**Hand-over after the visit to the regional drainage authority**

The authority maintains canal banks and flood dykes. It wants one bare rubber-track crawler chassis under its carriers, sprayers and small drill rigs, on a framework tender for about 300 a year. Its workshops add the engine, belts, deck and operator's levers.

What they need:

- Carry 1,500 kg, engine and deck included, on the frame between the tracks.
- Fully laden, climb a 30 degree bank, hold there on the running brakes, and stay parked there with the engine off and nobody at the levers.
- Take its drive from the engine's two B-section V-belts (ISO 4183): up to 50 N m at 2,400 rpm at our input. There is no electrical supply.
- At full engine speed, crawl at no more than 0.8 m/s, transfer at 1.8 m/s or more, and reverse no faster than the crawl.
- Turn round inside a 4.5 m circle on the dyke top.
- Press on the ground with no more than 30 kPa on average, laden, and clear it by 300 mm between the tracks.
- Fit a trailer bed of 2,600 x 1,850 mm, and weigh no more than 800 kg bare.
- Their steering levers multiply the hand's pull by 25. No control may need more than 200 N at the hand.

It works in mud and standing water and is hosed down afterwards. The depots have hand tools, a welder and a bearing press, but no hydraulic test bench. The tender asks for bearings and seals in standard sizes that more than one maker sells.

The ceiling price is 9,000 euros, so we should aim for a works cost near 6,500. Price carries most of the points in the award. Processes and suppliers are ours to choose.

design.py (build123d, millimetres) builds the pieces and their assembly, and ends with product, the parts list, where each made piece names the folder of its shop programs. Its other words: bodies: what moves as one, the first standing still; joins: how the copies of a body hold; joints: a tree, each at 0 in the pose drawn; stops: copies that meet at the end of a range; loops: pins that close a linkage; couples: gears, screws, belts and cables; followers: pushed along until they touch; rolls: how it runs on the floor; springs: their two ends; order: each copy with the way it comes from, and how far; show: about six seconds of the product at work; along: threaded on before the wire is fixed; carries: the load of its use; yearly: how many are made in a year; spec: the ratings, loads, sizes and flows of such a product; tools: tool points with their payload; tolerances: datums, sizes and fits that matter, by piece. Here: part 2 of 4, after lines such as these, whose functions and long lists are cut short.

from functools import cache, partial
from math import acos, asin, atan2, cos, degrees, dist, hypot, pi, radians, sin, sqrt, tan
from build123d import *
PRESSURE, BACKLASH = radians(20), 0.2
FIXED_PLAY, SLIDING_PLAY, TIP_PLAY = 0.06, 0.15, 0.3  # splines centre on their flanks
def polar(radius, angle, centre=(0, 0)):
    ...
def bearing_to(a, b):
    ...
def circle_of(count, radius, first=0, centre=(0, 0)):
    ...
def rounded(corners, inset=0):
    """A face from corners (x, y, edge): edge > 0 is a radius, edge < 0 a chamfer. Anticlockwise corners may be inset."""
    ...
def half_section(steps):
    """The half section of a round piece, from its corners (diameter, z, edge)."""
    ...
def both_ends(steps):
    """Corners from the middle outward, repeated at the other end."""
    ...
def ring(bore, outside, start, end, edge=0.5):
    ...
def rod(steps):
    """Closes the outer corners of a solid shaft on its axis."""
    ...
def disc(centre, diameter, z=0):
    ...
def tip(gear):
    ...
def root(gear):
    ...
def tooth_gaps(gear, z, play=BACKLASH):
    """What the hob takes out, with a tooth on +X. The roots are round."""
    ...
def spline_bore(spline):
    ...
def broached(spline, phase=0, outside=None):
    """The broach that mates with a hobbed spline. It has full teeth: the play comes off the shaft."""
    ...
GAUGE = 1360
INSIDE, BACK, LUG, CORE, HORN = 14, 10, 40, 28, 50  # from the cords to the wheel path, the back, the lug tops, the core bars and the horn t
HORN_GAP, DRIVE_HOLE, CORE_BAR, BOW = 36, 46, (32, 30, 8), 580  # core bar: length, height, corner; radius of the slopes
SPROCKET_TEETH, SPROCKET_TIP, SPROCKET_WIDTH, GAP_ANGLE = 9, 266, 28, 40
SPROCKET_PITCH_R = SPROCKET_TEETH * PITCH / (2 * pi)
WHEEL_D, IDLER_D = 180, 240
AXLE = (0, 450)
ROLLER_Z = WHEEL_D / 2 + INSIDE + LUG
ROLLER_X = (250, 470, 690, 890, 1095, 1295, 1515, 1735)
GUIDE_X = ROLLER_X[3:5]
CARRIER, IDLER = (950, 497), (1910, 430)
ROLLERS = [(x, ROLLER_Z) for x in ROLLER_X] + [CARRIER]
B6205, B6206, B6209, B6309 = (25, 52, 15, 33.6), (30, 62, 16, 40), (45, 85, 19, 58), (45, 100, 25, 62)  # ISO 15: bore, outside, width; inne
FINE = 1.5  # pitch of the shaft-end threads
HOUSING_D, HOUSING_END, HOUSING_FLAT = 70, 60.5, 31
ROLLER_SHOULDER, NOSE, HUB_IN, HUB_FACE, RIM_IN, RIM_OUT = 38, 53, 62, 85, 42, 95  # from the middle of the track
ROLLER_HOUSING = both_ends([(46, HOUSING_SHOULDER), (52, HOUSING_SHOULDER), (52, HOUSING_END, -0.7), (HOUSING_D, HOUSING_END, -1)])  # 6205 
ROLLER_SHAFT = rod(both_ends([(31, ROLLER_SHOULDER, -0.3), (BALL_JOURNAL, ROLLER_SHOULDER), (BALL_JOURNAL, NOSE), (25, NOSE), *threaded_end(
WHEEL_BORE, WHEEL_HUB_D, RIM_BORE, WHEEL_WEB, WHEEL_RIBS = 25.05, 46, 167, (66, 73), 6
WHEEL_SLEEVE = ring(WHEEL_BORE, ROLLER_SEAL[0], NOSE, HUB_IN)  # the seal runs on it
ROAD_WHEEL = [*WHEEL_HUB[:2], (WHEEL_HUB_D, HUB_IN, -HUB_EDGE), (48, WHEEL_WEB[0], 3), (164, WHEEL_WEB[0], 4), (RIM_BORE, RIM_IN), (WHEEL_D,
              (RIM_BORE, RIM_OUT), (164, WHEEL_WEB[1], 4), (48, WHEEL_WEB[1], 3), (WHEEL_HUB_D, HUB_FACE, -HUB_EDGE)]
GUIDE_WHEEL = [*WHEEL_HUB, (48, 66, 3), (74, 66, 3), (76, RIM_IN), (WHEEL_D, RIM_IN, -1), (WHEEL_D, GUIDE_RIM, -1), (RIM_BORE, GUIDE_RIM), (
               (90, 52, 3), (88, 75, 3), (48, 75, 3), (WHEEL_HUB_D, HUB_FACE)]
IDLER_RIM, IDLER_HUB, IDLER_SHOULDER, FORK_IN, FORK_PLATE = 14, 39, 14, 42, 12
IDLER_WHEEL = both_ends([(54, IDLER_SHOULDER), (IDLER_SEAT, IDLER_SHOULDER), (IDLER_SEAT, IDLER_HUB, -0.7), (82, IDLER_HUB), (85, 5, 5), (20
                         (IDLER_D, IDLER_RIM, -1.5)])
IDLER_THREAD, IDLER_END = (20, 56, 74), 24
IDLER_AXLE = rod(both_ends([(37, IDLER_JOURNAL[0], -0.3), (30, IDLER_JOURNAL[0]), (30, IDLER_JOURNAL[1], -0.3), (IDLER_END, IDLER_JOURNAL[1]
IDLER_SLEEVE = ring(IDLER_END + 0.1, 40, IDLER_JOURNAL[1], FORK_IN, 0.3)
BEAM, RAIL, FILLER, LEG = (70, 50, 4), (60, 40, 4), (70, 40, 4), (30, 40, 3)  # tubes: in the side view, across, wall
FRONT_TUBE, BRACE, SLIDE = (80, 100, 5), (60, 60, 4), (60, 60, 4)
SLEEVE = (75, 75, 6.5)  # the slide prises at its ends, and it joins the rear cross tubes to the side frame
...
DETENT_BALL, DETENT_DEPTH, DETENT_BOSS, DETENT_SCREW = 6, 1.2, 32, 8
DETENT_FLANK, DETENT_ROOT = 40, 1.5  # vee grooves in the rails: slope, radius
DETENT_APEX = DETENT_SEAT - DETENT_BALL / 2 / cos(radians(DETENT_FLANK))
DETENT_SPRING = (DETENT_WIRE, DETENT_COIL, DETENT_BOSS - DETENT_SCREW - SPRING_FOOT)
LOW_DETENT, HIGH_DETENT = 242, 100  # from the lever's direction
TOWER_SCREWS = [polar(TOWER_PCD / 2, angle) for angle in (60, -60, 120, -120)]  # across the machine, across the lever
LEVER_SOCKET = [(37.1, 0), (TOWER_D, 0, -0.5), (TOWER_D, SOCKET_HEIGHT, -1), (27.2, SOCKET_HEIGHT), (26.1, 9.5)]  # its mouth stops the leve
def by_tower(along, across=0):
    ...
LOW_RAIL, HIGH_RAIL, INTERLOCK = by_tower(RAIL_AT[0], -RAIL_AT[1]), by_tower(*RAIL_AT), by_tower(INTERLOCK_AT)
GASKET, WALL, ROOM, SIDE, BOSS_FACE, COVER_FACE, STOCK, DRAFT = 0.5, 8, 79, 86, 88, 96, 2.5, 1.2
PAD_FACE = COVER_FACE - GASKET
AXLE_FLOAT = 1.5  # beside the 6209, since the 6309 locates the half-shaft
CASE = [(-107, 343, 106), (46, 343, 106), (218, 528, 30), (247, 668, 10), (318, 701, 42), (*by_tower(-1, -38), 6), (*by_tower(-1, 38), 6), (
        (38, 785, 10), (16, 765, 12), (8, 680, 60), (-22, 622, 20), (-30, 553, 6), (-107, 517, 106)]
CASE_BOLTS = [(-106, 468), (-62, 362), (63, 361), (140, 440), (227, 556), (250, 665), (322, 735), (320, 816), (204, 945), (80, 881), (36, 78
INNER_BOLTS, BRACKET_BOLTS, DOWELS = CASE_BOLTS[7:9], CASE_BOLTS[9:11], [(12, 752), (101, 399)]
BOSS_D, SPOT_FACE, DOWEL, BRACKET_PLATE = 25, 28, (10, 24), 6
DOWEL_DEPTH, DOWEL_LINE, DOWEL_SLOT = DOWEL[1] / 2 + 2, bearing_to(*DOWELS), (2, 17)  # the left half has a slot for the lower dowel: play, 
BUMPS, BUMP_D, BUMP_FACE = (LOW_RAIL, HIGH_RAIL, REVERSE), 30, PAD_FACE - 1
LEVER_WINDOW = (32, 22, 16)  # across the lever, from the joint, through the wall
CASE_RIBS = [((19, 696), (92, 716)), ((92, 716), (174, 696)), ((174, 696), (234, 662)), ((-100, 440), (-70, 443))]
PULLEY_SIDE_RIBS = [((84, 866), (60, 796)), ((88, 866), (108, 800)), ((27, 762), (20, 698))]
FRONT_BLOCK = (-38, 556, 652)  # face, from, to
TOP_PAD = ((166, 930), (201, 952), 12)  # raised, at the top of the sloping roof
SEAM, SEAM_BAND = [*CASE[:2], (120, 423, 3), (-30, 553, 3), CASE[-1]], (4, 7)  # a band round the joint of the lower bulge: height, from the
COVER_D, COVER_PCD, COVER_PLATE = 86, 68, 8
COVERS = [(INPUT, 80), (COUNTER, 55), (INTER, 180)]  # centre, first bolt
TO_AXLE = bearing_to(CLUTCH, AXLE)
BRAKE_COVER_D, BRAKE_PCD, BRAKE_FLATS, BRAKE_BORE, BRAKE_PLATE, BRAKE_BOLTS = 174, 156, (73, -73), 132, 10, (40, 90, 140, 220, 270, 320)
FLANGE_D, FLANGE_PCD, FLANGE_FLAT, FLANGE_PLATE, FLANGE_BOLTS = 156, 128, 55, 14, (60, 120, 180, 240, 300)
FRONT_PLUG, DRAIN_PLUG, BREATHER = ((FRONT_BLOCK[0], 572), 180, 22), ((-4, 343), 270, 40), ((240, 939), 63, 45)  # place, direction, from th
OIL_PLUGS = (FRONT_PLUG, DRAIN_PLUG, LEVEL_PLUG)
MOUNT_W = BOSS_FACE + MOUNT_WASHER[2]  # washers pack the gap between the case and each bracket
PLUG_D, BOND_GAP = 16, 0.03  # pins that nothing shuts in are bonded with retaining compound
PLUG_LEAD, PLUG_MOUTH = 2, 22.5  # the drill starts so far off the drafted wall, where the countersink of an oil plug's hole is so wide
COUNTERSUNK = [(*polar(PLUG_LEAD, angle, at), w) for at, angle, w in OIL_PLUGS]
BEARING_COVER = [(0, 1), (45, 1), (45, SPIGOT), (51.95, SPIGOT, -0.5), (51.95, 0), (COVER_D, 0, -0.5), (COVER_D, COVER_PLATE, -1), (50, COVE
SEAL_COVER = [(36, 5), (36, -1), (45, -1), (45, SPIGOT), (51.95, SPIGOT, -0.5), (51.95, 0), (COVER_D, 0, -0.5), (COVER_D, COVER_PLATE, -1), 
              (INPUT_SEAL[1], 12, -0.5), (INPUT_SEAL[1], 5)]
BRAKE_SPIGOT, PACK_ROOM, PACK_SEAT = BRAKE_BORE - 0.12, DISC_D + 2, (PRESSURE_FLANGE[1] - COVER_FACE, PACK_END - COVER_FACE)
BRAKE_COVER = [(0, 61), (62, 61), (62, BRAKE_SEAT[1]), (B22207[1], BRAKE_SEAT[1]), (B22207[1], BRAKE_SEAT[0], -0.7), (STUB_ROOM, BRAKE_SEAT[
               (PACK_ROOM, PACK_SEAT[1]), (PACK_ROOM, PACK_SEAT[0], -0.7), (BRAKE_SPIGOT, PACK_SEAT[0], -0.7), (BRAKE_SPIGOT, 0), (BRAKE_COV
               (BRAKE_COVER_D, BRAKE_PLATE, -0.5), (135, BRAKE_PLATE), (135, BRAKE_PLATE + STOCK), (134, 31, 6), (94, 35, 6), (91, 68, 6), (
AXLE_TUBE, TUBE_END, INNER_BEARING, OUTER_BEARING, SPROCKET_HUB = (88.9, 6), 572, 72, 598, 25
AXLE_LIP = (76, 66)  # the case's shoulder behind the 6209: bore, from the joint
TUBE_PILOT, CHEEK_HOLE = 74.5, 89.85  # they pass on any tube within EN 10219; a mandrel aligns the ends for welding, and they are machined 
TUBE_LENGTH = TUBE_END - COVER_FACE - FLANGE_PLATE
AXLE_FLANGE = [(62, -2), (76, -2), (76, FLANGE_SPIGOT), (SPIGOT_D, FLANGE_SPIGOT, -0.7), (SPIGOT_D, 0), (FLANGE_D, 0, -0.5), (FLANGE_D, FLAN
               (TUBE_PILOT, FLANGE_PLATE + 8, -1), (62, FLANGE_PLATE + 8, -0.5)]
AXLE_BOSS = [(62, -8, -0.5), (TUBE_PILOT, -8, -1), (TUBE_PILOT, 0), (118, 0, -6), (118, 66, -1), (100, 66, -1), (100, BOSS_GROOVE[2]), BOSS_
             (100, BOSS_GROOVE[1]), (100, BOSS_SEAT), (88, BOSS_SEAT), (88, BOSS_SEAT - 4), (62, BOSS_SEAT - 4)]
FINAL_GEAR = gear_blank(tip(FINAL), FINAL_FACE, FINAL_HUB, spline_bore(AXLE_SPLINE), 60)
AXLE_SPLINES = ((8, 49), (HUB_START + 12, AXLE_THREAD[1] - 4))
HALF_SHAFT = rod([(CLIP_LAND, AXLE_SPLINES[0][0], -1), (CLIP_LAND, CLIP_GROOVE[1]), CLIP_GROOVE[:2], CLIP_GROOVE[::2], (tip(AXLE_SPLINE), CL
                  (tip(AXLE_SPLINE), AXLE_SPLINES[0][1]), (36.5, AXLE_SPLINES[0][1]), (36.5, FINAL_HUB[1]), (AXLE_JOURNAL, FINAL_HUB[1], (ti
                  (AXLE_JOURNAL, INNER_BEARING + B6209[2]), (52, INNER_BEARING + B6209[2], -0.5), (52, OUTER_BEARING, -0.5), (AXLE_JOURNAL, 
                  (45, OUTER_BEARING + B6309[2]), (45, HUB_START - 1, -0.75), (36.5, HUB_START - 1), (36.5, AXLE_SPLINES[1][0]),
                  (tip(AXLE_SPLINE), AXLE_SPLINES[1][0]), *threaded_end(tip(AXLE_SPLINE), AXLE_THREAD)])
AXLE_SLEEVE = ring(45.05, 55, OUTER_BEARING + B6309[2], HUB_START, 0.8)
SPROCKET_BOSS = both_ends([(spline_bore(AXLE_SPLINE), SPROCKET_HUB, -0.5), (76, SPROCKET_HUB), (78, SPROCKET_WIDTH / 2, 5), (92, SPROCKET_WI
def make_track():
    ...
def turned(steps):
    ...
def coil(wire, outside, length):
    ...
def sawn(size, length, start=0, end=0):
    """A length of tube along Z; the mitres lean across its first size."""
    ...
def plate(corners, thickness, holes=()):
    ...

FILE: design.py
def oblong(length, width, radius):
    return [(x * length / 2, y * width / 2, radius) for x, y in ((-1, -1), (1, -1), (1, 1), (-1, 1))]


def tooth_points(gear, face, way):
    """What a 90 degree cutter takes off the teeth, at the end of the face that looks this way."""
    apex, wide = face[way > 0] - way * POINT_DEPTH, POINT_DEPTH + 0.5
    vee = lambda *sides: Face(Wire.make_polygon([(0, 0, apex), *((0, side * wide, apex + way * wide) for side in sides)]))
    cutter = Solid.revolve(vee(1, 0), 180, Axis.Z) + Solid.extrude(vee(1, -1), (3 * gear[0], 0, 0))
    return [Rot(0, 0, 360 * (k + 0.5) / gear[1]) * Pos(root(gear) / 2 + POINT_FOOT, 0) * cutter for k in range(gear[1])]


def geared(blank, rims=(), spline=None, phase=0, play=BACKLASH, pointed=(), outside=None):
    """A turned blank with hobbed rims (gear, face) and a broached bore. pointed: the ends at which its teeth slide into mesh."""
    with BuildPart() as piece:
        revolve(half_section(blank), Axis.Z)
        for way in pointed:
            vees = tooth_points(*rims[0], way)
            for first in (0, 1):
                add(vees[first::2], mode=Mode.SUBTRACT)
        for gear, (start, end) in rims:
            extrude(tooth_gaps(gear, start, play), end - start, dir=(0, 0, 1), mode=Mode.SUBTRACT)
        if spline:
            extrude(broached(spline, phase, outside), 100, both=True, mode=Mode.SUBTRACT)
    return piece.part


def drilled(steps, holes, diameter, *flats):
    """A turned cover or flange with bolt holes, and flats across X."""
    with BuildPart() as piece:
        revolve(half_section(steps), Axis.Z)
        with Locations(*holes):
            Hole(diameter / 2)
        for flat in flats:
            split(bisect_by=Plane.YZ.offset(flat), keep=Keep.BOTTOM if flat > 0 else Keep.TOP)
    return piece.part


def notch(width, play, floor, mouth, corner):
    """The corners of a gap on +X in which a tooth of this width has so many degrees of play."""
    flank = lambda side, along: polar(side * width / 2, side * play / 2 + 90, polar(along, side * play / 2))
    return [flank(-1, mouth), (*flank(-1, floor), corner), (*flank(1, floor), corner), flank(1, mouth)]


# ---------------------------------------------------------------- frame pieces
def make_roller_beam():
    return sawn(*BEAM_CUT)


def make_upper_rail():
    return sawn(*RAIL_CUT)


def make_front_filler():
    return sawn(*FRONT_FILLER_CUT)


def make_rear_filler():
    return sawn(*REAR_FILLER_CUT)


def make_post():
    return sawn(*POST_CUT)


def make_carrier_leg():
    return sawn(*LEG_CUT)


def make_front_cross_tube():
    return sawn(*FRONT_TUBE_CUT)


def make_rear_cross_tube():
    return sawn(*REAR_TUBE_CUT)


def make_brace():
    return sawn(*BRACE_CUT)


def make_tension_sleeve():
    return sawn(*SLEEVE_CUT)


def make_tension_slide():
    return sawn(*SLIDE_CUT)


def end_plate(height):
    """Closes beam, filler and rail together; a vent opens into each."""
    step, wide, slim = BEAM[0] * height / (RAIL_TOP - BEAM_LOW), BEAM[1] / 2, RAIL[1] / 2
    corners = [(-wide, 0, 6), (wide, 0, 6), (wide, step, 3), (slim, step + 6, 3), (slim, height, 6), (-slim, height, 6), (-slim, step + 6, 3), (-wide, step, 3)]
    floors = (0, BEAM_TOP - BEAM_LOW, RAIL_LOW - BEAM_LOW)
    return plate(corners, CAP, [(0, 10 + floor * height / (RAIL_TOP - BEAM_LOW), VENT) for floor in floors])


def make_front_plate():
    return end_plate(RAIL_TOP - BEAM_LOW)


def make_rear_plate():
    return end_plate((RAIL_TOP - BEAM_LOW) / cos(radians(REAR_RAKE)))


def make_filler_cap():
    return plate(oblong(*FILLER[:2], 4), CAP)


def make_cross_tube_cap():
    return plate(oblong(FRONT_TUBE[1] - 1, FRONT_TUBE[0], 8), CAP, [(0, 9 - FRONT_TUBE[0] / 2, VENT)])


def make_brace_cap():
    return plate(oblong(round(BRACE[0] / cos(radians(BRACE_ANGLE))) - 3, BRACE[1], 6), CAP, [(0, 8 - BRACE[1] / 2, VENT)])


def make_carrier_seat():
    return plate(oblong(*SEAT[:2], 4), SEAT[2])


def make_guide_bar():
    """A skid that runs between the horns, under the roller housings."""
    top, low, first, last = 14 - HOUSING_D / 2, 24 - WHEEL_D / 2, ROLLER_X[0], ROLLER_X[-1]
    with BuildPart() as piece:
        extrude(rounded([(first - 45, top, 3), (first - 45, top - 14, 10), (first + 10, low, 60), (last - 10, low, 60), (last + 45, top - 14, 10), (last + 45, top, 3)]), GUIDE_BAR, dir=(0, 0, 1))
        with Locations(*[(x, 0) for x in ROLLER_X]):
            Hole(HOUSING_D / 2)
    return piece.part


def make_axle_pad():
    return plate(oblong(*FOOT, 6), PAD_PLATE, [(*at, 14) for at in FOOT_BOLTS])


def make_mount_bracket():
    return plate([(-36, 0), (36, 0), (22, MOUNT[1] - DECK + 20, 16), (-22, MOUNT[1] - DECK + 20, 16)], MOUNT_PLATE, [(0, MOUNT[1] - DECK, MOUNT_HOLE)])


def make_tension_bracket():
    with BuildPart() as piece:
        with BuildSketch():
            add(rounded([(-30, 0), (30, 0), (30, TENSION_HEIGHT, 10), (-30, TENSION_HEIGHT, 10)]))
            with Locations((0, SLIDE_Z - RAIL_TOP)):
                SlotOverall(*TENSION_SLOT, rotation=90, mode=Mode.SUBTRACT)
        extrude(amount=TENSION_PLATE, dir=(0, 0, 1))
    return piece.part


def make_slide_cap():
    return plate(oblong(*SLIDE[:2], 8), YOKE_PLATE, [(0, 0, 24.2)])


def make_yoke():
    return plate(oblong(2 * (FORK_IN + FORK_PLATE) + 12, SLIDE[0] + 4, 4), YOKE_PLATE)


def make_fork_arm():
    """The idler's axle lies at the origin, in a slot that opens to the rear."""
    front, low = SLIDE_X[1] + YOKE_PLATE - IDLER[0], SLIDE_Z - IDLER[1] - 26
    with BuildPart() as piece:
        extrude(rounded([(front, low), (-40, low, 40), (42, -28, 8), (42, 28, 8), (-40, 28, 40), (front, low + 52)]), FORK_PLATE, dir=(0, 0, 1))
        with BuildSketch():
            SlotCenterPoint((30, 0), (0, 0), IDLER_END + 0.3)
        extrude(amount=FORK_PLATE, mode=Mode.SUBTRACT)
    return piece.part


# ---------------------------------------------------------------- rollers, idler and sprocket
def make_roller_housing():
    with BuildPart() as piece:
        revolve(half_section(ROLLER_HOUSING), Axis.Z)
        with Locations((0, HOUSING_FLAT)):
            Box(HOUSING_D, 10, BEAM[1] + 1, align=(Align.CENTER, Align.MIN, Align.CENTER), mode=Mode.SUBTRACT)
    return piece.part


def make_roller_shaft():
    return turned(ROLLER_SHAFT)


def rib(inner, outer, web, high):
    """The drafted and filleted section of a radial rib, standing at its inner end, and its length."""
    flank = [(6.5, web - 1), (6.5, web), (3.4, web, 3), (2.8, high, 1.5)]
    return Plane.YZ.offset(inner) * rounded(flank + [(-y, *rest) for y, *rest in reversed(flank)]), outer - inner


def make_road_wheel():
    with BuildPart() as piece:
        revolve(half_section(ROAD_WHEEL), Axis.Z)
        section, length = rib(20, 85, WHEEL_WEB[1], HUB_FACE - 3)
        for k in range(WHEEL_RIBS):
            extrude(Rot(0, 0, 360 * k / WHEEL_RIBS) * section, length, dir=(*polar(1, 360 * k / WHEEL_RIBS), 0))
    return piece.part


def make_wheel_sleeve():
    return turned(WHEEL_SLEEVE)


def make_guide_wheel():
    return turned(GUIDE_WHEEL)


def make_idler():
    with BuildPart() as piece:
        revolve(half_section(IDLER_WHEEL), Axis.Z)
        section, length = rib(38, 108, 5, IDLER_RIM - 2)
        for k in range(WHEEL_RIBS):
            for face in (section, Rot(180, 0, 0) * section):
                extrude(Rot(0, 0, 360 * k / WHEEL_RIBS) * face, length, dir=(*polar(1, 360 * k / WHEEL_RIBS), 0))
    return piece.part


def make_idler_axle():
    return turned(IDLER_AXLE)


def make_idler_sleeve():
    return turned(IDLER_SLEEVE)


def sprocket_casting():
    """Each gap has a seat for a core bar of the track."""
    step, corner = 360 / SPROCKET_TEETH, CORE_BAR[2]
    seat = polar(SPROCKET_PITCH_R - CORE, step / 2)
    foot = polar(CORE_BAR[0] / 2 - corner + corner * tan(radians(45 - GAP_ANGLE / 2)) + 1, step / 2 - 90, seat)
    top = polar((SPROCKET_TIP / 2 - foot[0]) / cos(radians(step / 2 - GAP_ANGLE)), step / 2 - GAP_ANGLE, foot)
    tooth = [(foot[0], -foot[1], corner), (top[0], -top[1], 6), (*top, 6), (*foot, corner)]
    outline = rounded([(*polar(hypot(x, y), degrees(atan2(y, x)) + step * k), edge) for k in range(SPROCKET_TEETH) for x, y, edge in tooth])
    with BuildPart() as piece:
        extrude(outline, SPROCKET_WIDTH / 2, both=True, taper=DRAFT)
    return piece.part


def make_sprocket():
    with BuildPart() as piece:
        add(sprocket_casting())
        revolve(half_section(SPROCKET_BOSS), Axis.Z)
        Hole(spline_bore(AXLE_SPLINE) / 2)
        extrude(broached(AXLE_SPLINE), SPROCKET_HUB, both=True, mode=Mode.SUBTRACT)
    return piece.part


# ---------------------------------------------------------------- axles
def make_axle_tube():
    return turned(ring(AXLE_TUBE[0] - 2 * AXLE_TUBE[1], AXLE_TUBE[0], 0, TUBE_LENGTH, 0))


def make_axle_flange():
    return drilled(AXLE_FLANGE, [polar(FLANGE_PCD / 2, a) for a in FLANGE_BOLTS], 13.5, FLANGE_FLAT)


def make_axle_boss():
    return turned(AXLE_BOSS)


def make_axle_cheek():
    top, front, rear = FOOT_TOP - AXLE[1], FOOT_AT[0] - FOOT[0] / 2, FOOT_AT[0] + FOOT[0] / 2 - 6
    corners = [(-60, -60, 59), (20, -60, 59), (front - 16, top, 10), (rear, top), (rear, top + 14, 6), (front, CHEEK_TOP, 120), (-60, 50, 55)]
    return plate(corners, CHEEK_PLATE, [(0, (CHEEK_HOLE - AXLE_TUBE[0]) / 2, CHEEK_HOLE)])  # the tube lies on the hole's lower edge


def foot_plate(thickness):
    return plate(oblong(*FOOT, 6), thickness, [(*at, FOOT_HOLE) for at in FOOT_BOLTS])


def make_axle_foot():
    return foot_plate(FOOT_PLATE)


def make_foot_shim():
    return foot_plate(SHIM)


def make_half_shaft():
    return geared(HALF_SHAFT, [(AXLE_SPLINE, span) for span in AXLE_SPLINES], play=FIXED_PLAY)


def make_axle_sleeve():
    return turned(AXLE_SLEEVE)


# ---------------------------------------------------------------- case
def cover_bolts():
    """The tapped holes in each side of the case: M8, then M12."""
    small = [at for centre, first in COVERS for at in circle_of(3, COVER_PCD / 2, first, centre)] + [polar(BRAKE_PCD / 2, TO_AXLE + a, CLUTCH) for a in BRAKE_BOLTS]
    return small, [polar(FLANGE_PCD / 2, TO_AXLE + 180 + a, AXLE) for a in FLANGE_BOLTS]


def case_seats():
    """Bored from outside: place, diameter, and where the bore ends."""
    return [*((centre, B6205[1], STACK - 3) for centre, _ in COVERS), (CLUTCH, BRAKE_BORE, STACK - 3), (AXLE, B6209[1], INNER_BEARING - AXLE_FLOAT)]


def case_sockets(side):
    """Reamed holes that open into the case: place, diameter, depth from the joint."""
    both = [(LOW_RAIL, RAIL_D, PIN_END + 1), (HIGH_RAIL, RAIL_D, PIN_END + 1), (REVERSE, PIN_SEAT, PIN_END + 1), (INTERLOCK, 8 + BOND_GAP, 78), *((at, DOWEL[0], DOWEL_DEPTH) for at in DOWELS)]
    return both + ([(PARK, PARK_D, PAD_FACE + 1)] if side > 0 else [(PARK, PARK_D, 74), (PAWL_PIVOT, PAWL_SHANK[0], PAWL_SHANK[1] + 2)])


def above_tower():
    """What is milled off the lever's pad."""
    return rounded([by_tower(n, t) for n, t in ((0, -40), (9, -40), (9, 40), (0, 40))])


def lever_window():
    return rounded([by_tower(n, t * LEVER_WINDOW[0] / 2) for n, t in ((-LEVER_WINDOW[2], -1), (1, -1), (1, 1), (-LEVER_WINDOW[2], 1))])


def spot_faces(side):
    """Bosses inside the case whose ends are faced: place, diameter, from the joint."""
    return [(PARK, 34, PARK_BOSS[side])] + [(PAWL_PIVOT, 32, PARK_BOSS[side]), (REVERSE, 34, -RACE[0])] * (side < 0)


def case_drillings(side):
    """Holes from the rim: start, direction, diameter, depth, and the pitch if they are tapped."""
    way = lambda angle: (*polar(-1, angle), 0)
    front = FRONT_BLOCK[0] - 1
    steps = ((STEER_TAIL, STEER_X[1] + 4 - front), (STEER_D, CLUTCH[0] - FORK_HALF + 3 - front), (STEER_SEAL[1], STEER_SEAL[2] + 2))
    holes = [((front, STEER_Z, side * STEER_W), way(180), d, depth, 0) for d, depth in steps]
    holes += [((front, REST_AT[1], side * REST_AT[0]), way(180), REST_PIN[0] + BOND_GAP, REST_PIN[1] / 2, 0)]
    holes += [((*by_tower(0, t), side * w), way(TOWER_ANGLE), 6, 19, 1) for w, t in TOWER_SCREWS[:2]]
    plugs = [(plug, PLUG_D, 24 if plug is FRONT_PLUG else 12, FINE) for plug in (*OIL_PLUGS, BREATHER)] if side > 0 else [(PAWL_PLUG, PAWL_SCREW[0], 18, 1.75)]
    return holes + [((*polar(PLUG_LEAD, angle, at), w), way(angle), *size) for (at, angle, w), *size in plugs]


def strip(a, b, width):
    along = bearing_to(a, b)
    return [(*polar(width / 2, along + turn, polar(width / 2, along + out, end)), width * 0.45) for end, out, turn in ((a, 180, -90), (b, 0, -90), (b, 0, 90), (a, 180, 90))]


def drawn(side, corners, start, end, inset=0.01):
    """A prism across one half of the case, with draft from its start."""
    return Solid.make_loft([Pos(0, 0, side * w) * rounded(corners, inset + tan(radians(DRAFT)) * abs(w - start)).outer_wire() for w in (start, end)], True)


def panel(x0, x1, y0, y1, radius):
    return [(x0, y0, radius), (x1, y0, radius), (x1, y1, radius), (x0, y1, radius)]


def rim_blocks(side):
    """Round the rim: the lug for the third mounting point, the steering block, the lever's pad, the roof's pad and the band. Corners, end, inset."""
    tower = [(*by_tower(n, t * (TOWER_D / 2 + 2)), 4) for n, t in ((-7, -1), (STOCK, -1), (STOCK, 1), (-7, 1))]
    pawl_pad = strip(*(polar(along, TAIL_ANGLE, polar(-6, PAWL_PLUG[1], PAWL_PLUG[0])) for along in (-8, 8)), 14)  # for the screw under the pawl's spring
    return [(strip(MOUNT, LUG_ROOT, 34), BOSS_FACE + STOCK), (panel(FRONT_BLOCK[0] - 1, -5, *FRONT_BLOCK[1:], 6), SIDE - 4), (tower, TOWER_D / 2 + 2), (strip(*TOP_PAD), SIDE - 4),
            (SEAM, SEAM_BAND[1], -SEAM_BAND[0])] + [(pawl_pad, 12 - PAWL_PLUG[2])] * (side < 0)


def case_bosses():
    """For the bolts and dowels: place, diameter at the joint."""
    return [(at, BOSS_D - 1 if at in INNER_BOLTS else BOSS_D + 2) for at in CASE_BOLTS + DOWELS]


def case_pads(side):
    """For the covers, the axle flange and the parking lever: place, diameter at the foot."""
    return [*((centre, COVER_D + 4) for centre, _ in COVERS), (CLUTCH, BRAKE_COVER_D + 4), (AXLE, FLANGE_D + 4)] + [(PARK, 58)] * (side > 0)


@cache
def case_casting(side):
    """One half of the case as cast, with its machining stock; side 1 is the left."""
    joint, slope = GASKET / 2 - STOCK, tan(radians(DRAFT))
    drafted = partial(drawn, side)
    boss = lambda at, d, a, b: Solid.make_cone(d / 2, d / 2 - slope * abs(b - a), abs(b - a), Plane((*at, side * a), z_dir=(0, 0, side * (b - a))))
    with BuildPart() as room:
        add(drafted(CASE, joint, ROOM, WALL))
        fillet(room.faces().sort_by(Axis.Z)[-(side > 0)].edges(), 2.5)
    with BuildPart() as half:
        add(drafted(CASE, joint, SIDE))
        fillet(half.faces().sort_by(Axis.Z)[-(side > 0)].edges(), 2.8)
        add([*(boss(at, d, joint, BOSS_FACE + STOCK) for at, d in case_bosses() if at not in INNER_BOLTS), *(drafted(corners, joint, *rest) for corners, *rest in rim_blocks(side))])
        add(room.part, mode=Mode.SUBTRACT)
        add([boss(at, d, joint, BOSS_FACE + STOCK) for at, d in case_bosses() if at in INNER_BOLTS])
        # On the side: pads, bumps behind the blind holes, ribs
        add([*(boss(at, d, SIDE - 2, PAD_FACE + STOCK) for at, d in case_pads(side)), *(boss(at, BUMP_D, SIDE - 2, BUMP_FACE) for at in BUMPS),
             *(drafted(strip(a, b, 9), SIDE - 2, SIDE + 6) for a, b in CASE_RIBS + PULLEY_SIDE_RIBS * (side > 0))])
        # Inside: the axle bearing's boss, bearings for the steering fork, seats for the pins, and a rib to the pawl's pivot or a boss for the lever's ball
        lugs = ((-20, CLUTCH[0] - FORK_HALF - FORK_PLAY, STEER_D / 2 + 7.5), (CLUTCH[0] + FORK_HALF + FORK_PLAY, STEER_X[1], STEER_TAIL / 2 + 7))
        add([boss(AXLE, 104, ROOM + 2, AXLE_LIP[1]), boss(INTERLOCK, 19, ROOM + 2, 61),
             *(drafted(panel(*lug, STEER_Z - reach, STEER_Z + reach, 4), ROOM + 2, STEER_W - reach) for *lug, reach in lugs),
             *(boss(at, d, ROOM + 2, w - STOCK) for at, d, w in spot_faces(side)),
             boss(BALL_AT, 22, ROOM + 2, PARK_BOSS[side] + 1) if side > 0 else drafted(strip(PAWL_PIVOT, CASE[3][:2], 18), ROOM + 2, PARK_BOSS[side] + 3)])
        # The bearing seats are cast through
        add([boss(at, d - 2 * STOCK, PAD_FACE + STOCK, floor) for at, d, floor in case_seats()] + [boss(AXLE, AXLE_LIP[0], PAD_FACE, AXLE_LIP[1])], mode=Mode.SUBTRACT)
    return half.part

def case_half(side):
    level = lambda w: Plane((0, 0, side * w), z_dir=(0, 0, side))
    bores = lambda places, d, a, b: [Solid.make_cylinder(d / 2, b - a, Plane((*at, side * a), z_dir=(0, 0, side))) for at in places]
    small, large = cover_bolts()
    with BuildPart() as half:
        add(case_casting(side))
        split(bisect_by=level(GASKET / 2))
        split(bisect_by=level(PAD_FACE), keep=Keep.BOTTOM)
        extrude(above_tower(), TOWER_D / 2 + 3, dir=(0, 0, side), mode=Mode.SUBTRACT)
        extrude(lever_window(), LEVER_WINDOW[1], dir=(0, 0, side), mode=Mode.SUBTRACT)
        add(bores(CASE_BOLTS + DOWELS, SPOT_FACE, BOSS_FACE, PAD_FACE) + bores([MOUNT], 2 * SPOT_FACE, BOSS_FACE, PAD_FACE), mode=Mode.SUBTRACT)
        add([hole for at, _, w in spot_faces(side) for hole in bores([at], PARK_SPOT, 0, w)], mode=Mode.SUBTRACT)
        holes = [hole for at, d, floor in case_seats() for hole in bores([at], d, floor, PAD_FACE)] + [hole for at, d, depth in case_sockets(side) for hole in bores([at], d, 0, depth)]
        holes += bores(small, 8, ROOM - 1, PAD_FACE) + bores(large, 12, ROOM - 1, PAD_FACE) + bores([MOUNT], 13.5, 0, PAD_FACE)
        holes += bores(CASE_BOLTS, 11, 0, PAD_FACE)
        holes += bores([PARK_STOP] * (side > 0), STOP_PIN[0] + BOND_GAP, PAD_FACE - STOP_PIN[1] / 2, PAD_FACE) + bores([BALL_AT] * (side > 0), PARK_BALL + 0.2, BALL_FLOOR, PAD_FACE)
        holes += [Solid.make_cone(PARK_D / 2 + LEAD_IN, PARK_D / 2 - 1, LEAD_IN + 1, Plane((*PARK, PARK_BOSS[side])))] * (side > 0)
        add(holes + [Solid.make_cylinder(d / 2, depth, Plane(at, z_dir=way)) for at, way, d, depth, _ in case_drillings(side)], mode=Mode.SUBTRACT)
        add([Solid.make_cone(d / 2, 0, d / 2 * tan(radians(30)), Plane(at, z_dir=way).offset(depth)) for at, way, d, depth, _ in case_drillings(side) if d == STEER_SEAL[1]], mode=Mode.SUBTRACT)
        if side > 0:
            add([Solid.make_cone(PLUG_MOUTH / 2, 0, PLUG_MOUTH / 2, Plane(at, z_dir=way)) for at, way, *_ in case_drillings(side) if at in COUNTERSUNK], mode=Mode.SUBTRACT)
            with BuildSketch(), Locations(DOWELS[1]):
                SlotCenterToCenter(DOWEL_SLOT[0], DOWEL[0], rotation=DOWEL_LINE)
            extrude(amount=DOWEL_SLOT[1], mode=Mode.SUBTRACT)
    return half.part


def make_left_case():
    return case_half(1)


def make_right_case():
    return case_half(-1)


def make_case_gasket():
    with BuildPart() as piece:
        with BuildSketch():
            add([rounded(CASE, 0.5), rounded(SEAM, 0.5 - SEAM_BAND[0])])
            with Locations(*(at for at in CASE_BOLTS + DOWELS if at not in INNER_BOLTS)):
                Circle(BOSS_D / 2)
            add(rounded(strip(MOUNT, LUG_ROOT, 32)))
            # Flush with the lever's pad, where the socket closes on it
            with Locations(by_tower(-WALL / 2)):
                Rectangle(WALL, TOWER_D, rotation=TOWER_ANGLE)
            add(rounded(CASE, WALL), mode=Mode.SUBTRACT)
            with Locations(*INNER_BOLTS):
                Circle(BOSS_D / 2 - 1)
            with Locations(*CASE_BOLTS, *DOWELS):
                Circle(5.5, mode=Mode.SUBTRACT)
            with Locations(MOUNT):
                Circle(7, mode=Mode.SUBTRACT)
            add(lever_window(), mode=Mode.SUBTRACT)
        extrude(amount=GASKET, dir=(0, 0, 1))
    return piece.part


def make_cover_gasket():
    return drilled(ring(B6205[1] + 0.4, COVER_D, 0, GASKET, 0), circle_of(3, COVER_PCD / 2), 9)


def make_brake_gasket():
    return drilled(ring(BRAKE_BORE + 0.4, BRAKE_COVER_D, 0, GASKET, 0), [polar(BRAKE_PCD / 2, a) for a in BRAKE_BOLTS], 9, *BRAKE_FLATS)


def make_flange_gasket():
    return drilled(ring(B6209[1] + 0.4, FLANGE_D, 0, GASKET, 0), [polar(FLANGE_PCD / 2, a) for a in FLANGE_BOLTS], 13.5, FLANGE_FLAT)


def make_bearing_cover():
    return drilled(BEARING_COVER, circle_of(3, COVER_PCD / 2), 9)


def make_seal_cover():
    return drilled(SEAL_COVER, circle_of(3, COVER_PCD / 2), 9)


def make_brake_cover():
    with BuildPart() as piece:
        add(drilled(BRAKE_COVER, [polar(BRAKE_PCD / 2, a) for a in BRAKE_BOLTS], 9, *BRAKE_FLATS))
        with BuildSketch(Plane.XY.offset(PACK_SEAT[0])), PolarLocations(EAR_RADIUS, EARS):
            Circle(EAR_SLOT / 2)
        extrude(amount=PACK_SEAT[1] - PACK_SEAT[0], mode=Mode.SUBTRACT)
    return piece.part


def make_cable_bracket():
    corners = [(30, 762, 8), (58, 778, 8), (100, 878, 8), (128, 912, 3), (70, 930, 7), (52, 872, 6), (2, 856, 9), (28, 836, 6), (20, 802, 6), (-30, 784, 9)]
    return plate(corners, BRACKET_PLATE, [*((*at, 11) for at in BRACKET_BOLTS), (80, 914, 8), (22, 852, 8), (-3, 784, 8)])


# ---------------------------------------------------------------- gears and shafts
def make_input_shaft():
    with BuildPart() as piece:
        add(geared(INPUT_SHAFT, [(SPLINE, (-STACK, STACK))], play=SLIDING_PLAY))
        with Locations((0, 0, INPUT_THREAD[2] - CENTRE_HOLE / 2)):
            Cone(0, CENTRE_HOLE * tan(radians(30)), CENTRE_HOLE, mode=Mode.SUBTRACT)
        with BuildSketch(Plane.YZ.offset(25 / 2 - KEY_DEPTH)):
            with Locations((0, KEY_AT)):
                SlotOverall(PULLEY_KEY[2], PULLEY_KEY[0], rotation=90)
        extrude(amount=5, mode=Mode.SUBTRACT)
    return piece.part


def make_gear_shaft():
    return geared(GEAR_SHAFT, [(SPLINE, (-STACK, STACK))], play=FIXED_PLAY)


def make_intermediate_shaft():
    return geared(INTER_SHAFT, [(INTER_SPLINE, (-INTER_SPLINE_END, INTER_SPLINE_END))], play=FIXED_PLAY)


def make_clutch_shaft():
    return turned(CLUTCH_SHAFT)


def make_low_gear():
    return geared(LOW_GEAR, [(LOW, LOW_FACE)], SPLINE, pointed=(1, -1))


def make_shift_collar():
    return turned(SHIFT_COLLAR)


def make_gear_cluster():
    return geared(CLUSTER, [(SECOND_DRIVER, SECOND_DRIVER_FACE)], SPLINE, pointed=(-1,))


def make_cluster_ring():
    return geared(CLUSTER_RING, [(THIRD_DRIVER, THIRD_DRIVER_FACE)], pointed=(1,))


def make_first_gear():
    return geared(FIRST_GEAR, [(FIRST, FIRST_FACE)], SPLINE, FIRST_PHASE, pointed=(1,))


def make_second_gear():
    return geared(SECOND_GEAR, [(SECOND, SECOND_FACE)], SPLINE, SECOND_PHASE, pointed=(1,))


def make_third_gear():
    return geared(THIRD_GEAR, [(THIRD, THIRD_FACE)], SPLINE, THIRD_PHASE, pointed=(-1,))


def make_counter_pinion():
    return geared(COUNTER_PINION_GEAR, [(COUNTER_PINION, COUNTER_PINION_FACE)], SPLINE)


def make_intermediate_gear():
    return geared(INTER_WHEEL_GEAR, [(INTER_WHEEL, INTER_WHEEL_FACE)], INTER_SPLINE)


def make_intermediate_pinion():
    return geared(INTER_PINION_GEAR, [(INTER_PINION, INTER_PINION_FACE)], INTER_SPLINE)


def make_gear_spacer():
    return geared(SPACER, spline=SPLINE)


def make_reverse_gear():
    return geared(REVERSE_GEAR, [(REVERSE_OUT, FIRST_FACE)])


def make_reverse_ring():
    return geared(REVERSE_RING, [(REVERSE_IN, REVERSE_FACE)], pointed=(-1,))


def make_needle_spacer():
    return turned(NEEDLE_SPACER)


def make_reverse_pin():
    """Y is up."""
    with BuildPart() as piece:
        revolve(half_section(REVERSE_PIN), Axis.Z)
        revolve(half_section([(0, -PIN_END), (OIL_BORE, -PIN_END), (OIL_BORE, OIL_END - 0.3 * OIL_BORE), (0, OIL_END)]), Axis.Z, mode=Mode.SUBTRACT)
        revolve(Plane((0, 0, OIL_CATCH)) * rounded([(0, 0), (3, 0), (3, 9), (8, 14), (0, 14)]), Axis((0, 0, OIL_CATCH), (0, 1, 0)), mode=Mode.SUBTRACT)
        with Locations((0, -NEEDLES[0] / 2, OIL_FEED)):
            Cylinder(2, NEEDLES[0], rotation=(90, 0, 0), mode=Mode.SUBTRACT)
    return piece.part


DOG_POCKET = notch(DOG_WIDTH, DOG_PLAY, POCKET_REACH, CLUTCH_BORE / 2 - 6, POCKET_CORNER)


def make_centre_gear():
    with BuildPart() as piece:
        add(geared(CENTRE_GEAR, [(CENTRE, CENTRE_FACE)]))
        for side in (1, -1):
            with BuildSketch(Plane.XY.offset(side * DOG_END)):
                with PolarLocations(0, DOGS):
                    add(rounded(DOG_POCKET))
            extrude(amount=side * CENTRE_FACE[1], mode=Mode.SUBTRACT)
        with Locations(*WEB_HOLES):
            Hole(9 / 2)
    return piece.part


def make_dog_pinion():
    with BuildPart() as piece:
        add(geared(DOG_GEAR, [(DOG_PINION, (DOG_FACE[0], SLEEVE_END))]))
        with BuildSketch(Plane.XY.offset(DOG_END)):
            Circle(DOG_D[1])
            with PolarLocations(DOG_D[1] / 2, DOGS):
                Rectangle(DOG_D[1], DOG_WIDTH, mode=Mode.SUBTRACT)
        extrude(amount=DOG_FACE[0] - DOG_END, mode=Mode.SUBTRACT)
        chamfer(piece.edges().group_by(Axis.Z)[0].filter_by(GeomType.LINE), DOG_CHAMFER)
    return piece.part


def make_final_gear():
    return geared(FINAL_GEAR, [(FINAL, FINAL_FACE)], AXLE_SPLINE)


def make_input_sleeve():
    return turned(INPUT_SLEEVE)


def make_pulley():
    with BuildPart() as piece:
        revolve(half_section(PULLEY), Axis.Z)
        Box(KEYWAY_TOP, PULLEY_KEY[0], PULLEY_WIDTH, align=(Align.MIN, Align.CENTER, Align.MIN), mode=Mode.SUBTRACT)
    return piece.part


# ---------------------------------------------------------------- controls
def make_pressure_plate():
    return geared(PRESSURE_PLATE, spline=DOG_PINION, outside=STUB_D)


def make_friction_disc():
    return geared(FRICTION_DISC, spline=DOG_PINION, outside=STUB_D)


def make_brake_plate():
    """Its ears lie in the slots of the brake cover."""
    with BuildPart() as piece:
        with BuildSketch():
            Circle(DISC_D / 2 + 0.5)
            with PolarLocations(EAR_RADIUS, EARS):
                Circle(EAR_SLOT / 2 - 0.25)
            Circle(LINING_BORE / 2 - 1, mode=Mode.SUBTRACT)
        extrude(amount=STEEL_THICK)
    return piece.part


def make_thrust_washer():
    return turned(ring(*THRUST_WASHER[:2], 0, THRUST_WASHER[2], 0))


def make_spring_seat():
    return turned(SPRING_SEAT)


def make_clutch_spring():
    return coil(*CLUTCH_SPRING)


def steering_fork_casting():
    """Its hub lies along Z; a yoke hangs toward -Y round the clutch, with a crowned pad on +X of each finger."""
    half = [(0, FORK_HALF), (-24, FORK_HALF, 2), (-24, FORK_HALF + 8, 8), (-45, FINGERS[1], 20), (-STEER_ARM - 9, FINGERS[1], 2)]
    with BuildPart() as piece:
        Cylinder(FORK_HUB / 2, 2 * FORK_HALF)
        extrude(Plane.YZ.offset(FORK_YOKE[0]) * rounded(both_ends(half)), FORK_YOKE[1] - FORK_YOKE[0], dir=(1, 0, 0))
        with BuildSketch():
            with Locations((FORK_PAD - CROWN, -STEER_ARM)):
                Circle(CROWN)
            split(bisect_by=Plane.YZ.offset(FORK_YOKE[1]))
        extrude(amount=FINGERS[1], both=True)
        with BuildSketch():  # The crown runs on to the finger's tip, so that no edge meets the release bearing
            with Locations((FORK_PAD - CROWN, -STEER_ARM)):
                Rectangle(2 * CROWN, 2 * CROWN, align=(Align.MIN, Align.MAX))
                Circle(CROWN, mode=Mode.SUBTRACT)
        extrude(amount=FINGERS[1], both=True, mode=Mode.SUBTRACT)
        with BuildSketch(Plane.YZ):
            SlotCenterPoint((-2 * STEER_ARM, 0), (-STEER_ARM, 0), 2 * FINGERS[0])
        extrude(amount=FORK_HUB, both=True, mode=Mode.SUBTRACT)
    return piece.part


def make_steering_fork():
    with BuildPart() as piece:
        add(steering_fork_casting())
        Hole(STEER_D / 2)
        with Locations(*[(0, 0, z) for z in FORK_PINS]):
            Cylinder(FORK_PIN[0] / 2, 2 * FORK_HUB, rotation=(0, 90, 0), mode=Mode.SUBTRACT)
    return piece.part


def make_steering_shaft():
    with BuildPart() as piece:
        revolve(half_section(STEER_SHAFT), Axis.Z)
        with Locations(*[(0, 0, CLUTCH[0] - STEER_X[0] + z) for z in FORK_PINS]):
            Cylinder(FORK_PIN[0] / 2, 2 * STEER_D, rotation=(0, 90, 0), mode=Mode.SUBTRACT)
    return piece.part


def make_steering_arm():
    """Y is up. The top of its tail meets the rest pin."""
    length = hypot(*ARM_EYE)
    with BuildPart() as piece:
        outline = [(-ARM_TAIL, -12, 4), (-6, -ARM_TOP - 1, 20), (length + 20, -14, 9), (length + 20, 14, 9), (-ARM_TOP, ARM_TOP + 1, 16), (-ARM_TOP, 0, 3), (-ARM_TAIL, 0, 2)]
        extrude(rounded(outline), ARM_PLATE, dir=(0, 0, 1))
        Hole(STEER_D / 2 + 0.1)
        with BuildSketch():
            with Locations((length - 2, 0)):
                SlotOverall(28, 12)
        extrude(amount=ARM_PLATE, mode=Mode.SUBTRACT)
    return piece.part


def gate_slot(side, length):
    """The room for the lever's tip."""
    return Solid.make_box(40, length, GATE_SLOT, Plane((-20, -side * (RAIL_AT[1] - GATE_FLOOR + length / 2) - length / 2, -GATE_SLOT / 2)))


def shift_fork_casting(side):
    """The rail lies along Z, X points the way of the lever; side 1 is the fork of second and third gear."""
    rail, groove = (HIGH_RAIL, GROOVE_D + 10) if side > 0 else (LOW_RAIL, GROOVE_D)
    shaft = polar(dist(rail, INPUT), bearing_to(rail, INPUT) - TOWER_ANGLE)
    mouth = FORK_MOUTH[side] - TOWER_ANGLE
    root_at = polar(groove / 2 + 5, (27 if side > 0 else 38) - TOWER_ANGLE, shaft)
    with BuildPart() as piece:
        with BuildSketch(Plane.XY.offset(side * FORK_AT)):
            with Locations(shaft):
                Circle(groove / 2 + 11)
            add(rounded(strip((0, 0), root_at, 21)))
            with Locations(Pos(*shaft) * Rot(0, 0, mouth)):
                SlotCenterPoint((30, 0), (0, 0), groove + 1.5, mode=Mode.SUBTRACT)
                with Locations((48, 0)):
                    Rectangle(80, 90, mode=Mode.SUBTRACT)
            if side < 0:
                with Locations(polar(dist(rail, REVERSE), bearing_to(rail, REVERSE) - TOWER_ANGLE)):
                    Circle(tip(REVERSE_IN) / 2 + PRONG_GAP, mode=Mode.SUBTRACT)
        extrude(amount=FORK_THICK / 2, both=True)
        extrude(disc((0, 0), 24, -side * 14), FORK_AT + 22, dir=(0, 0, side))
        low, high, reach = GATE_RIB[0] - RAIL_AT[0], GATE_RIB[1] - RAIL_AT[0], -side * (RAIL_AT[1] - GATE_RIB[2])
        extrude(Pos(0, 0, -side * 14) * rounded([(low, 0), (low, reach, 1), (high, reach, 1), (high, 0)]), FORK_AT + 14 + FORK_THICK / 2, dir=(0, 0, side))
        way = (*polar(1, HIGH_DETENT if side > 0 else LOW_DETENT), 0)
        extrude(Plane((0, 0, side * FORK_AT), z_dir=way) * disc((0, 0), 14), DETENT_BOSS, dir=way)
        add(gate_slot(side, 30), mode=Mode.SUBTRACT)
    return piece.part


def shift_fork(side):
    way = Vector(*polar(1, HIGH_DETENT if side > 0 else LOW_DETENT))
    with BuildPart() as piece:
        add(shift_fork_casting(side))
        Hole(RAIL_D / 2)
        with Locations(Plane(Vector(0, 0, side * FORK_AT) + way * DETENT_BOSS, z_dir=way)):
            CounterBoreHole(DETENT_BALL / 2 + 0.1, 4, DETENT_SCREW + 4, DETENT_BOSS)
    return piece.part


def make_low_fork():
    return shift_fork(-1)


def make_high_fork():
    return shift_fork(1)


RAIL_END = PIN_END + 0.8
SHIFT_RAIL = rod(both_ends([(RAIL_D - 0.05, RAIL_END, -0.4)]))
DETENTS = [FORK_AT + k * SHIFT for k in (-1, 0, 1)]


def make_shift_rail():
    with BuildPart() as piece:
        revolve(half_section(SHIFT_RAIL), Axis.Z)
        for z in DETENTS:
            revolve(half_section([(2 * DETENT_APEX, z, DETENT_ROOT), *((2 * (DETENT_APEX + 4 * tan(radians(DETENT_FLANK))), z + along) for along in (-4, 4))]), Axis.Z, mode=Mode.SUBTRACT)
    return piece.part


def make_detent_spring():
    return coil(*DETENT_SPRING)


def lever_section():
    """Pivot ball at the origin, the tip that works the forks below it, the stub for the buyer's linkage above."""
    with BuildSketch(Plane.XZ) as section:
        Circle(BALL_D / 2)
        with Locations((0, -LEVER_IN)):
            Circle(TIP_D / 2)
        Polygon((0, -LEVER_IN), (4, -LEVER_IN), (4, 14 - LEVER_IN), (5.5, -8), (LEVER_D / 2, 0), (LEVER_D / 2, LEVER_OUT - 1), (LEVER_D / 2 - 1, LEVER_OUT), (0, LEVER_OUT), align=None)
        split(bisect_by=Plane.YZ)
    return section.sketch.face()


def make_shift_lever():
    with BuildPart() as piece:
        revolve(lever_section(), Axis.Z)
    return piece.part


def make_lever_socket():
    return drilled(LEVER_SOCKET, TOWER_SCREWS, 6.6)


PARK_NOTCH = notch(PAWL_TOOTH[0], NOTCH_PLAY, PARK_WHEEL_D / 2 - NOTCH_DEPTH, PARK_WHEEL_D / 2 + 5, NOTCH_CORNER)


def make_parking_wheel():
    with BuildPart() as piece:
        add(geared(PARK_WHEEL, spline=INTER_SPLINE, phase=PARK_PHASE))
        with BuildSketch(), PolarLocations(0, NOTCHES):
            add(rounded(PARK_NOTCH[::-1]))
        extrude(amount=PAWL_Z[0], mode=Mode.SUBTRACT)
    return piece.part


def pawl_blank():
    """The pivot is at the origin and the tail along X. The flanks of the tooth are square to the line to the pivot, so no load lifts it."""
    wide, deep = (size / 2 for size in PAWL_TOOTH)
    end, low, top = PAWL_TAIL
    line = PAWL_ANGLE + 90 - PAWL_SWING - TAIL_ANGLE
    nose = [(-8, -17, 16), (PAWL_ARM + wide, -18, 8), (PAWL_ARM + wide, deep, 1), (PAWL_ARM - wide, deep, 1), (PAWL_ARM - wide, -5, 2), (34, -4, 30)]
    return plate([(-6, -17, 12), (24, low, 10), (end, low, 2), (end, top, 2), (50, top, 4), (42, 2, 6),
                  *((*polar(across, line + 90, polar(along, line)), edge) for along, across, edge in nose)], PAWL_Z[1] - PAWL_Z[0], [(0, 0, PAWL_BORE)])


def make_parking_pawl():
    with BuildPart() as piece:
        add(pawl_blank())
        with BuildSketch(Plane.XZ.offset(-PAWL_POCKET[1])), Locations((PAWL_POCKET[0], (PAWL_Z[1] - PAWL_Z[0]) / 2)):
            Circle(PAWL_POCKET[2] / 2)
        extrude(amount=-PAWL_TAIL[1], mode=Mode.SUBTRACT)
    return piece.part


def make_pawl_pin():
    return turned(PAWL_PIN)


def make_parking_spring():
    return coil(*PARK_SPRING)


def make_eccentric():
    with BuildPart() as piece:
        revolve(half_section(ECCENTRIC), Axis.Z)
        with Locations((-PARK_THROW, 0, ECCENTRIC_PIN)):
            Hole(PARK_D / 2)
        with Locations((0, 0, ECCENTRIC_PIN)):
            Cylinder(2.5, 50, rotation=(0, 90, 0), mode=Mode.SUBTRACT)
    return piece.part


LEVER_PIN_ANGLE = PARK_LEVER[0] + 90 - PARK_OFF

def make_parking_shaft():
    with BuildPart() as piece:
        revolve(half_section(PARK_SHAFT), Axis.Z)
        for z, angle in ((ECCENTRIC_PIN, 0), (sum(PARK_LEVER_Z) / 2, LEVER_PIN_ANGLE)):
            with Locations(Pos(0, 0, z) * Rot(0, 0, angle)):
                Cylinder(2.5, 2 * PARK_D, rotation=(0, 90, 0), mode=Mode.SUBTRACT)
    return piece.part


def make_parking_lever():
    thick, length = PARK_LEVER_Z[1] - PARK_LEVER_Z[0], PARK_LEVER[1]
    with BuildPart() as piece:
        with BuildSketch():
            add(rounded([(-21, -22, 21), (20, -22, 14), (34, -7, 14), (length + 4, -7, 6), (length + 4, 7, 6), (34, 7, 14), (20, 22, 14), (-21, 22, 21)]))
            SlotArc(Edge.make_three_point_arc(*(polar(STOP_RADIUS, 180 + k * PARK_SWING / 2) for k in (-1, 0, 1))), STOP_PIN[0] + 0.2, mode=Mode.SUBTRACT)
        extrude(amount=thick, dir=(0, 0, 1))
        Hole(PARK_D / 2)
        with Locations(*BALL_HOLES):
            Hole(BALL_HOLE / 2)
        with Locations((PARK_EYE[0], 0)):
            Hole(PARK_EYE[1] / 2)
        with Locations((0, 0, thick / 2)):
            Cylinder(2.5, 50, rotation=(90, 0, 0), mode=Mode.SUBTRACT)
    return piece.part


# ---------------------------------------------------------------- standard parts
HEXAGON = {8: (13, 5.3, 6.8), 10: (16, 6.4, 8.4), 12: (18, 7.5, 10.8), 14: (21, 8.8, 12.8), 20: (30, 12.5, 20), 24: (36, 15, 21.5), 30: (46, 18.7, 22)}  # across flats, head, nut
NUT_FLANGE = {20: 42.8, 30: 62}


def hexagon(flats, steps, height):
    """A turned shape with six flats between the two z values of height."""
    with BuildPart() as piece:
        revolve(half_section(steps), Axis.Z)
        with BuildSketch(Plane.XY.offset(height[0])):
            Circle(flats)
            RegularPolygon(flats / 2, 6, major_radius=False, mode=Mode.SUBTRACT)
        extrude(amount=height[1] - height[0], mode=Mode.SUBTRACT)
    return piece.part


def bolt(d, length):
    flats, head, _ = HEXAGON[d]
    return hexagon(flats, rod([(d, -length, -0.6), (d, 0), (flats * 1.16, 0), (flats * 1.16, head, -flats * 0.085)]), (0, head))


def nut(d, collar=0):
    flats, _, high = HEXAGON[d]
    top = [(flats * 0.9, high), (flats * 0.8, high + collar), (d, high + collar)] if collar else [(d, high)]
    return hexagon(flats, [(d, 0), (flats * 1.16, 0, -flats * 0.085), (flats * 1.16, high, -flats * 0.085), *top], (0, high))


def flange_nut(d):
    (flats, _, high), flange = HEXAGON[d], NUT_FLANGE[d]
    return hexagon(flats, [(d, 0), (flange, 0), (flange, 2.5), (flats * 1.16, 4), (flats * 1.16, high, -flats * 0.085), (d, high)], (4, high))


def socketed(steps, flats, depth):
    with BuildPart() as piece:
        revolve(half_section(rod(steps)), Axis.Z)
        with BuildSketch(Plane.XY.offset(steps[-1][1])):
            RegularPolygon(flats / 2, 6, major_radius=False)
        extrude(amount=-depth, mode=Mode.SUBTRACT)
    return piece.part


def inner_ring(size):
    bore, _, width, over = size
    return turned([(bore, 0, -0.8), (over, 0), (over, width), (bore, width, -0.8)])


def outer_ring(size):
    """With the balls and their shields, which lie back from the faces."""
    _, outside, width, over = size
    land = outside * 0.87
    return turned([(over + 0.5, 0.7), (land, 0.7), (land, 0), (outside, 0, -0.8), (outside, width, -0.8), (land, width), (land, width - 0.7), (over + 0.5, width - 0.7)])


def lip_seal(size):
    bore, outside, width = size
    return turned([(bore, 1), (bore + 3, 1), (bore + 3, width - 2), (outside - 3, width - 2), (outside - 3, 0), (outside, 0, -0.5), (outside, width, -0.4), (bore + 2, width), (bore, 3)])


def circlip(bore, outside, thickness):
    with BuildPart() as piece:
        revolve(half_section(ring(bore, outside, 0, thickness, 0)), Axis.Z)
        Box(outside, 5, thickness, align=(Align.MIN, Align.CENTER, Align.MIN), mode=Mode.SUBTRACT)
    return piece.part


def washer(bore, outside, thickness):
    return turned(ring(bore, outside, 0, thickness, 0))


def pin(d, length):
    return turned(rod([(d, 0, -d / 10), (d, length, -d / 10)]))


def spring_pin(d, length):
    return turned(ring(d * 0.6, d, -length / 2, length / 2, 0.3))


def o_ring(bore, cord):
    with BuildPart() as piece:
        Torus((bore + cord) / 2, cord / 2)
    return piece.part


def make_pulley_key():
    with BuildPart() as piece:
        with BuildSketch():
            SlotOverall(PULLEY_KEY[2], PULLEY_KEY[0])
        extrude(amount=PULLEY_KEY[1])
    return piece.part


def ball(d):
    with BuildPart() as piece:
        Sphere(d / 2)
    return piece.part


# ---------------------------------------------------------------- places
SIDES = (1, -1)  # left, right
SIDE_VIEW = Location(Plane.XZ)


def across(centre, w=0, side=1, turn=0):
    """On an axis across the machine, w from its middle toward that side, with Z pointing that way."""
    return SIDE_VIEW * Pos(*centre) * Rot(0, 0, turn) * Rot(0 if side > 0 else 180, 0, 0) * Pos(0, 0, w)


def in_track(track, centre, w=0, side=1, turn=0):
    return Pos(0, -track * GAUGE / 2) * across(centre, w, side, turn)


def lengthwise(x, track, z, y=GAUGE / 2):
    """Z points rearward and X up."""
    return Location(Plane((x, -track * y, z), x_dir=(0, 0, 1), z_dir=(1, 0, 0)))


def upright(x, track, z):
    return Pos(x, -track * GAUGE / 2, z)


def spot(centre, w=0):
    return Vector(centre[0], -w, centre[1])


def heading(angle):
    return spot(polar(1, angle))


def on_steering(side, x, outward=False):
    """On a steering shaft: Z along it and Y up. Z points rearward, unless X is to point outward."""
    way = -side if outward else 1
    return Location(Plane((x, -side * STEER_W, STEER_Z), x_dir=(0, way, 0), z_dir=(way, 0, 0)))


def on_detent(side, out):
    rail, angle, w = (HIGH_RAIL, HIGH_DETENT, FORK_AT) if side > 0 else (LOW_RAIL, LOW_DETENT, -FORK_AT - SHIFT)
    return Location(Plane(spot(rail, w), z_dir=heading(TOWER_ANGLE + angle))) * Pos(0, 0, out)


def on_plug(plug, out):
    at, angle, w = plug
    return Location(Plane(spot(polar(out, angle, at), w), z_dir=heading(angle)))


def on_brace(track):
    """At the brace's outer end, with Z along it and X level."""
    along = Vector(-cos(radians(BRACE_ANGLE)), track * sin(radians(BRACE_ANGLE)), 0)
    return Location(Plane((BRACE_X, -track * (GAUGE / 2 + RAIL[1] / 2 - CAP), RAIL_TOP + BRACE[1] / 2), x_dir=(-along.Y * track, along.X * track, 0), z_dir=along))


PIVOT = spot(by_tower(SOCKET_HEIGHT))
ON_TOWER = Location(Plane(PIVOT, x_dir=(0, 1, 0), z_dir=heading(TOWER_ANGLE)))
LEVER_TIP = spot(by_tower(SOCKET_HEIGHT - sqrt(LEVER_IN**2 - SHIFT**2 - GATE**2), -GATE), -SHIFT)  # in first gear
LEVER_WAY = (PIVOT - LEVER_TIP).normalized()
ROLLER_PLACES = [(track, at) for track in SIDES for at in ROLLERS]
ROLLER_ENDS = [(track, at, side) for track, at in ROLLER_PLACES for side in SIDES]
ROAD_ENDS = [end for end in ROLLER_ENDS if end[1][0] not in GUIDE_X]
GUIDE_ENDS = [end for end in ROLLER_ENDS if end[1][0] in GUIDE_X]
PAIRS = [(track, side) for track in SIDES for side in SIDES]
GEAR_BEARINGS = [(centre, side) for centre in (INPUT, COUNTER) for side in SIDES]
PACK = [(side, PACK_AT + k * PACK_PITCH) for side in SIDES for k in range(DISCS)]

if __name__ == "__main__":
    many = cache(lambda maker, *sizes: maker(*sizes))
    assembly = Compound(children=[
        *[in_track(t, (0, 0)) * many(make_track) for t in SIDES],  # Track
        *[lengthwise(FRAME_FRONT, t, BEAM_LOW + BEAM[0] / 2) * many(make_roller_beam) for t in SIDES],  # Roller beam
        *[lengthwise(FRAME_FRONT, t, RAIL_LOW + RAIL[0] / 2) * many(make_upper_rail) for t in SIDES],  # Upper rail
        *[lengthwise(FRAME_FRONT, t, BEAM_TOP + FILLER[0] / 2) * many(make_front_filler) for t in SIDES],  # Front filler
        *[lengthwise(WINDOWS[1] + CAP, t, BEAM_TOP + FILLER[0] / 2) * many(make_rear_filler) for t in SIDES],  # Rear filler
        *[lengthwise(x, t, BEAM_TOP + FILLER[0] / 2) * many(make_filler_cap) for t in SIDES for x in (WINDOWS[0] - CAP, WINDOWS[1])],  # Filler cap
        *[upright(x, t, BEAM_TOP) * many(make_post) for t in SIDES for x in POST_X],  # Post
        *[lengthwise(FRAME_FRONT - CAP, t, BEAM_LOW) * Rot(0, 0, -90) * many(make_front_plate) for t in SIDES],  # Front plate
        *[lengthwise(FRAME_REAR, t, BEAM_LOW) * Rot(0, REAR_RAKE, 0) * Rot(0, 0, -90) * many(make_rear_plate) for t in SIDES],  # Rear plate
        *[upright(CARRIER[0] + s * LEG_SPREAD, t, RAIL_TOP) * many(make_carrier_leg) for t, s in PAIRS],  # Carrier leg
        *[upright(CARRIER[0], t, RAIL_TOP + LEG_LENGTH) * many(make_carrier_seat) for t in SIDES],  # Carrier seat
        *[in_track(t, (0, ROLLER_Z), -GUIDE_BAR / 2) * many(make_guide_bar) for t in SIDES],  # Guide bar
        *[across((x, DECK - FRONT_TUBE[0] / 2), -FRONT_TUBE_LENGTH / 2, turn=90) * many(make_front_cross_tube) for x in FRONT_TUBE_X],  # Front cross tube
        *[across((x, DECK - FRONT_TUBE[0] / 2), FRONT_TUBE_LENGTH / 2, t, 0 if t > 0 else 180) * many(make_cross_tube_cap) for t in SIDES for x in FRONT_TUBE_X],  # Cross tube cap
        *[across((x, SLIDE_Z), (SLEEVE[1] - GAUGE) / 2, turn=90) * many(make_rear_cross_tube) for x in REAR_TUBE_X],  # Rear cross tube
        *[on_brace(t) * many(make_brace) for t in SIDES],  # Brace
        *[across((BRACE_X, RAIL_TOP + BRACE[1] / 2), GAUGE / 2 + RAIL[1] / 2 - CAP, t, 0 if t > 0 else 180) * many(make_brace_cap) for t in SIDES],  # Brace cap
        *[Pos(FOOT_AT[0], -t * FOOT_AT[1], DECK) * many(make_axle_pad) for t in SIDES],  # Axle pad
        *[across((MOUNT[0], DECK), MOUNT_W, s, 0 if s > 0 else 180) * many(make_mount_bracket) for s in SIDES],  # Mount bracket
        *[lengthwise(SLEEVE_X[0], t, SLIDE_Z) * many(make_tension_sleeve) for t in SIDES],  # Tension sleeve
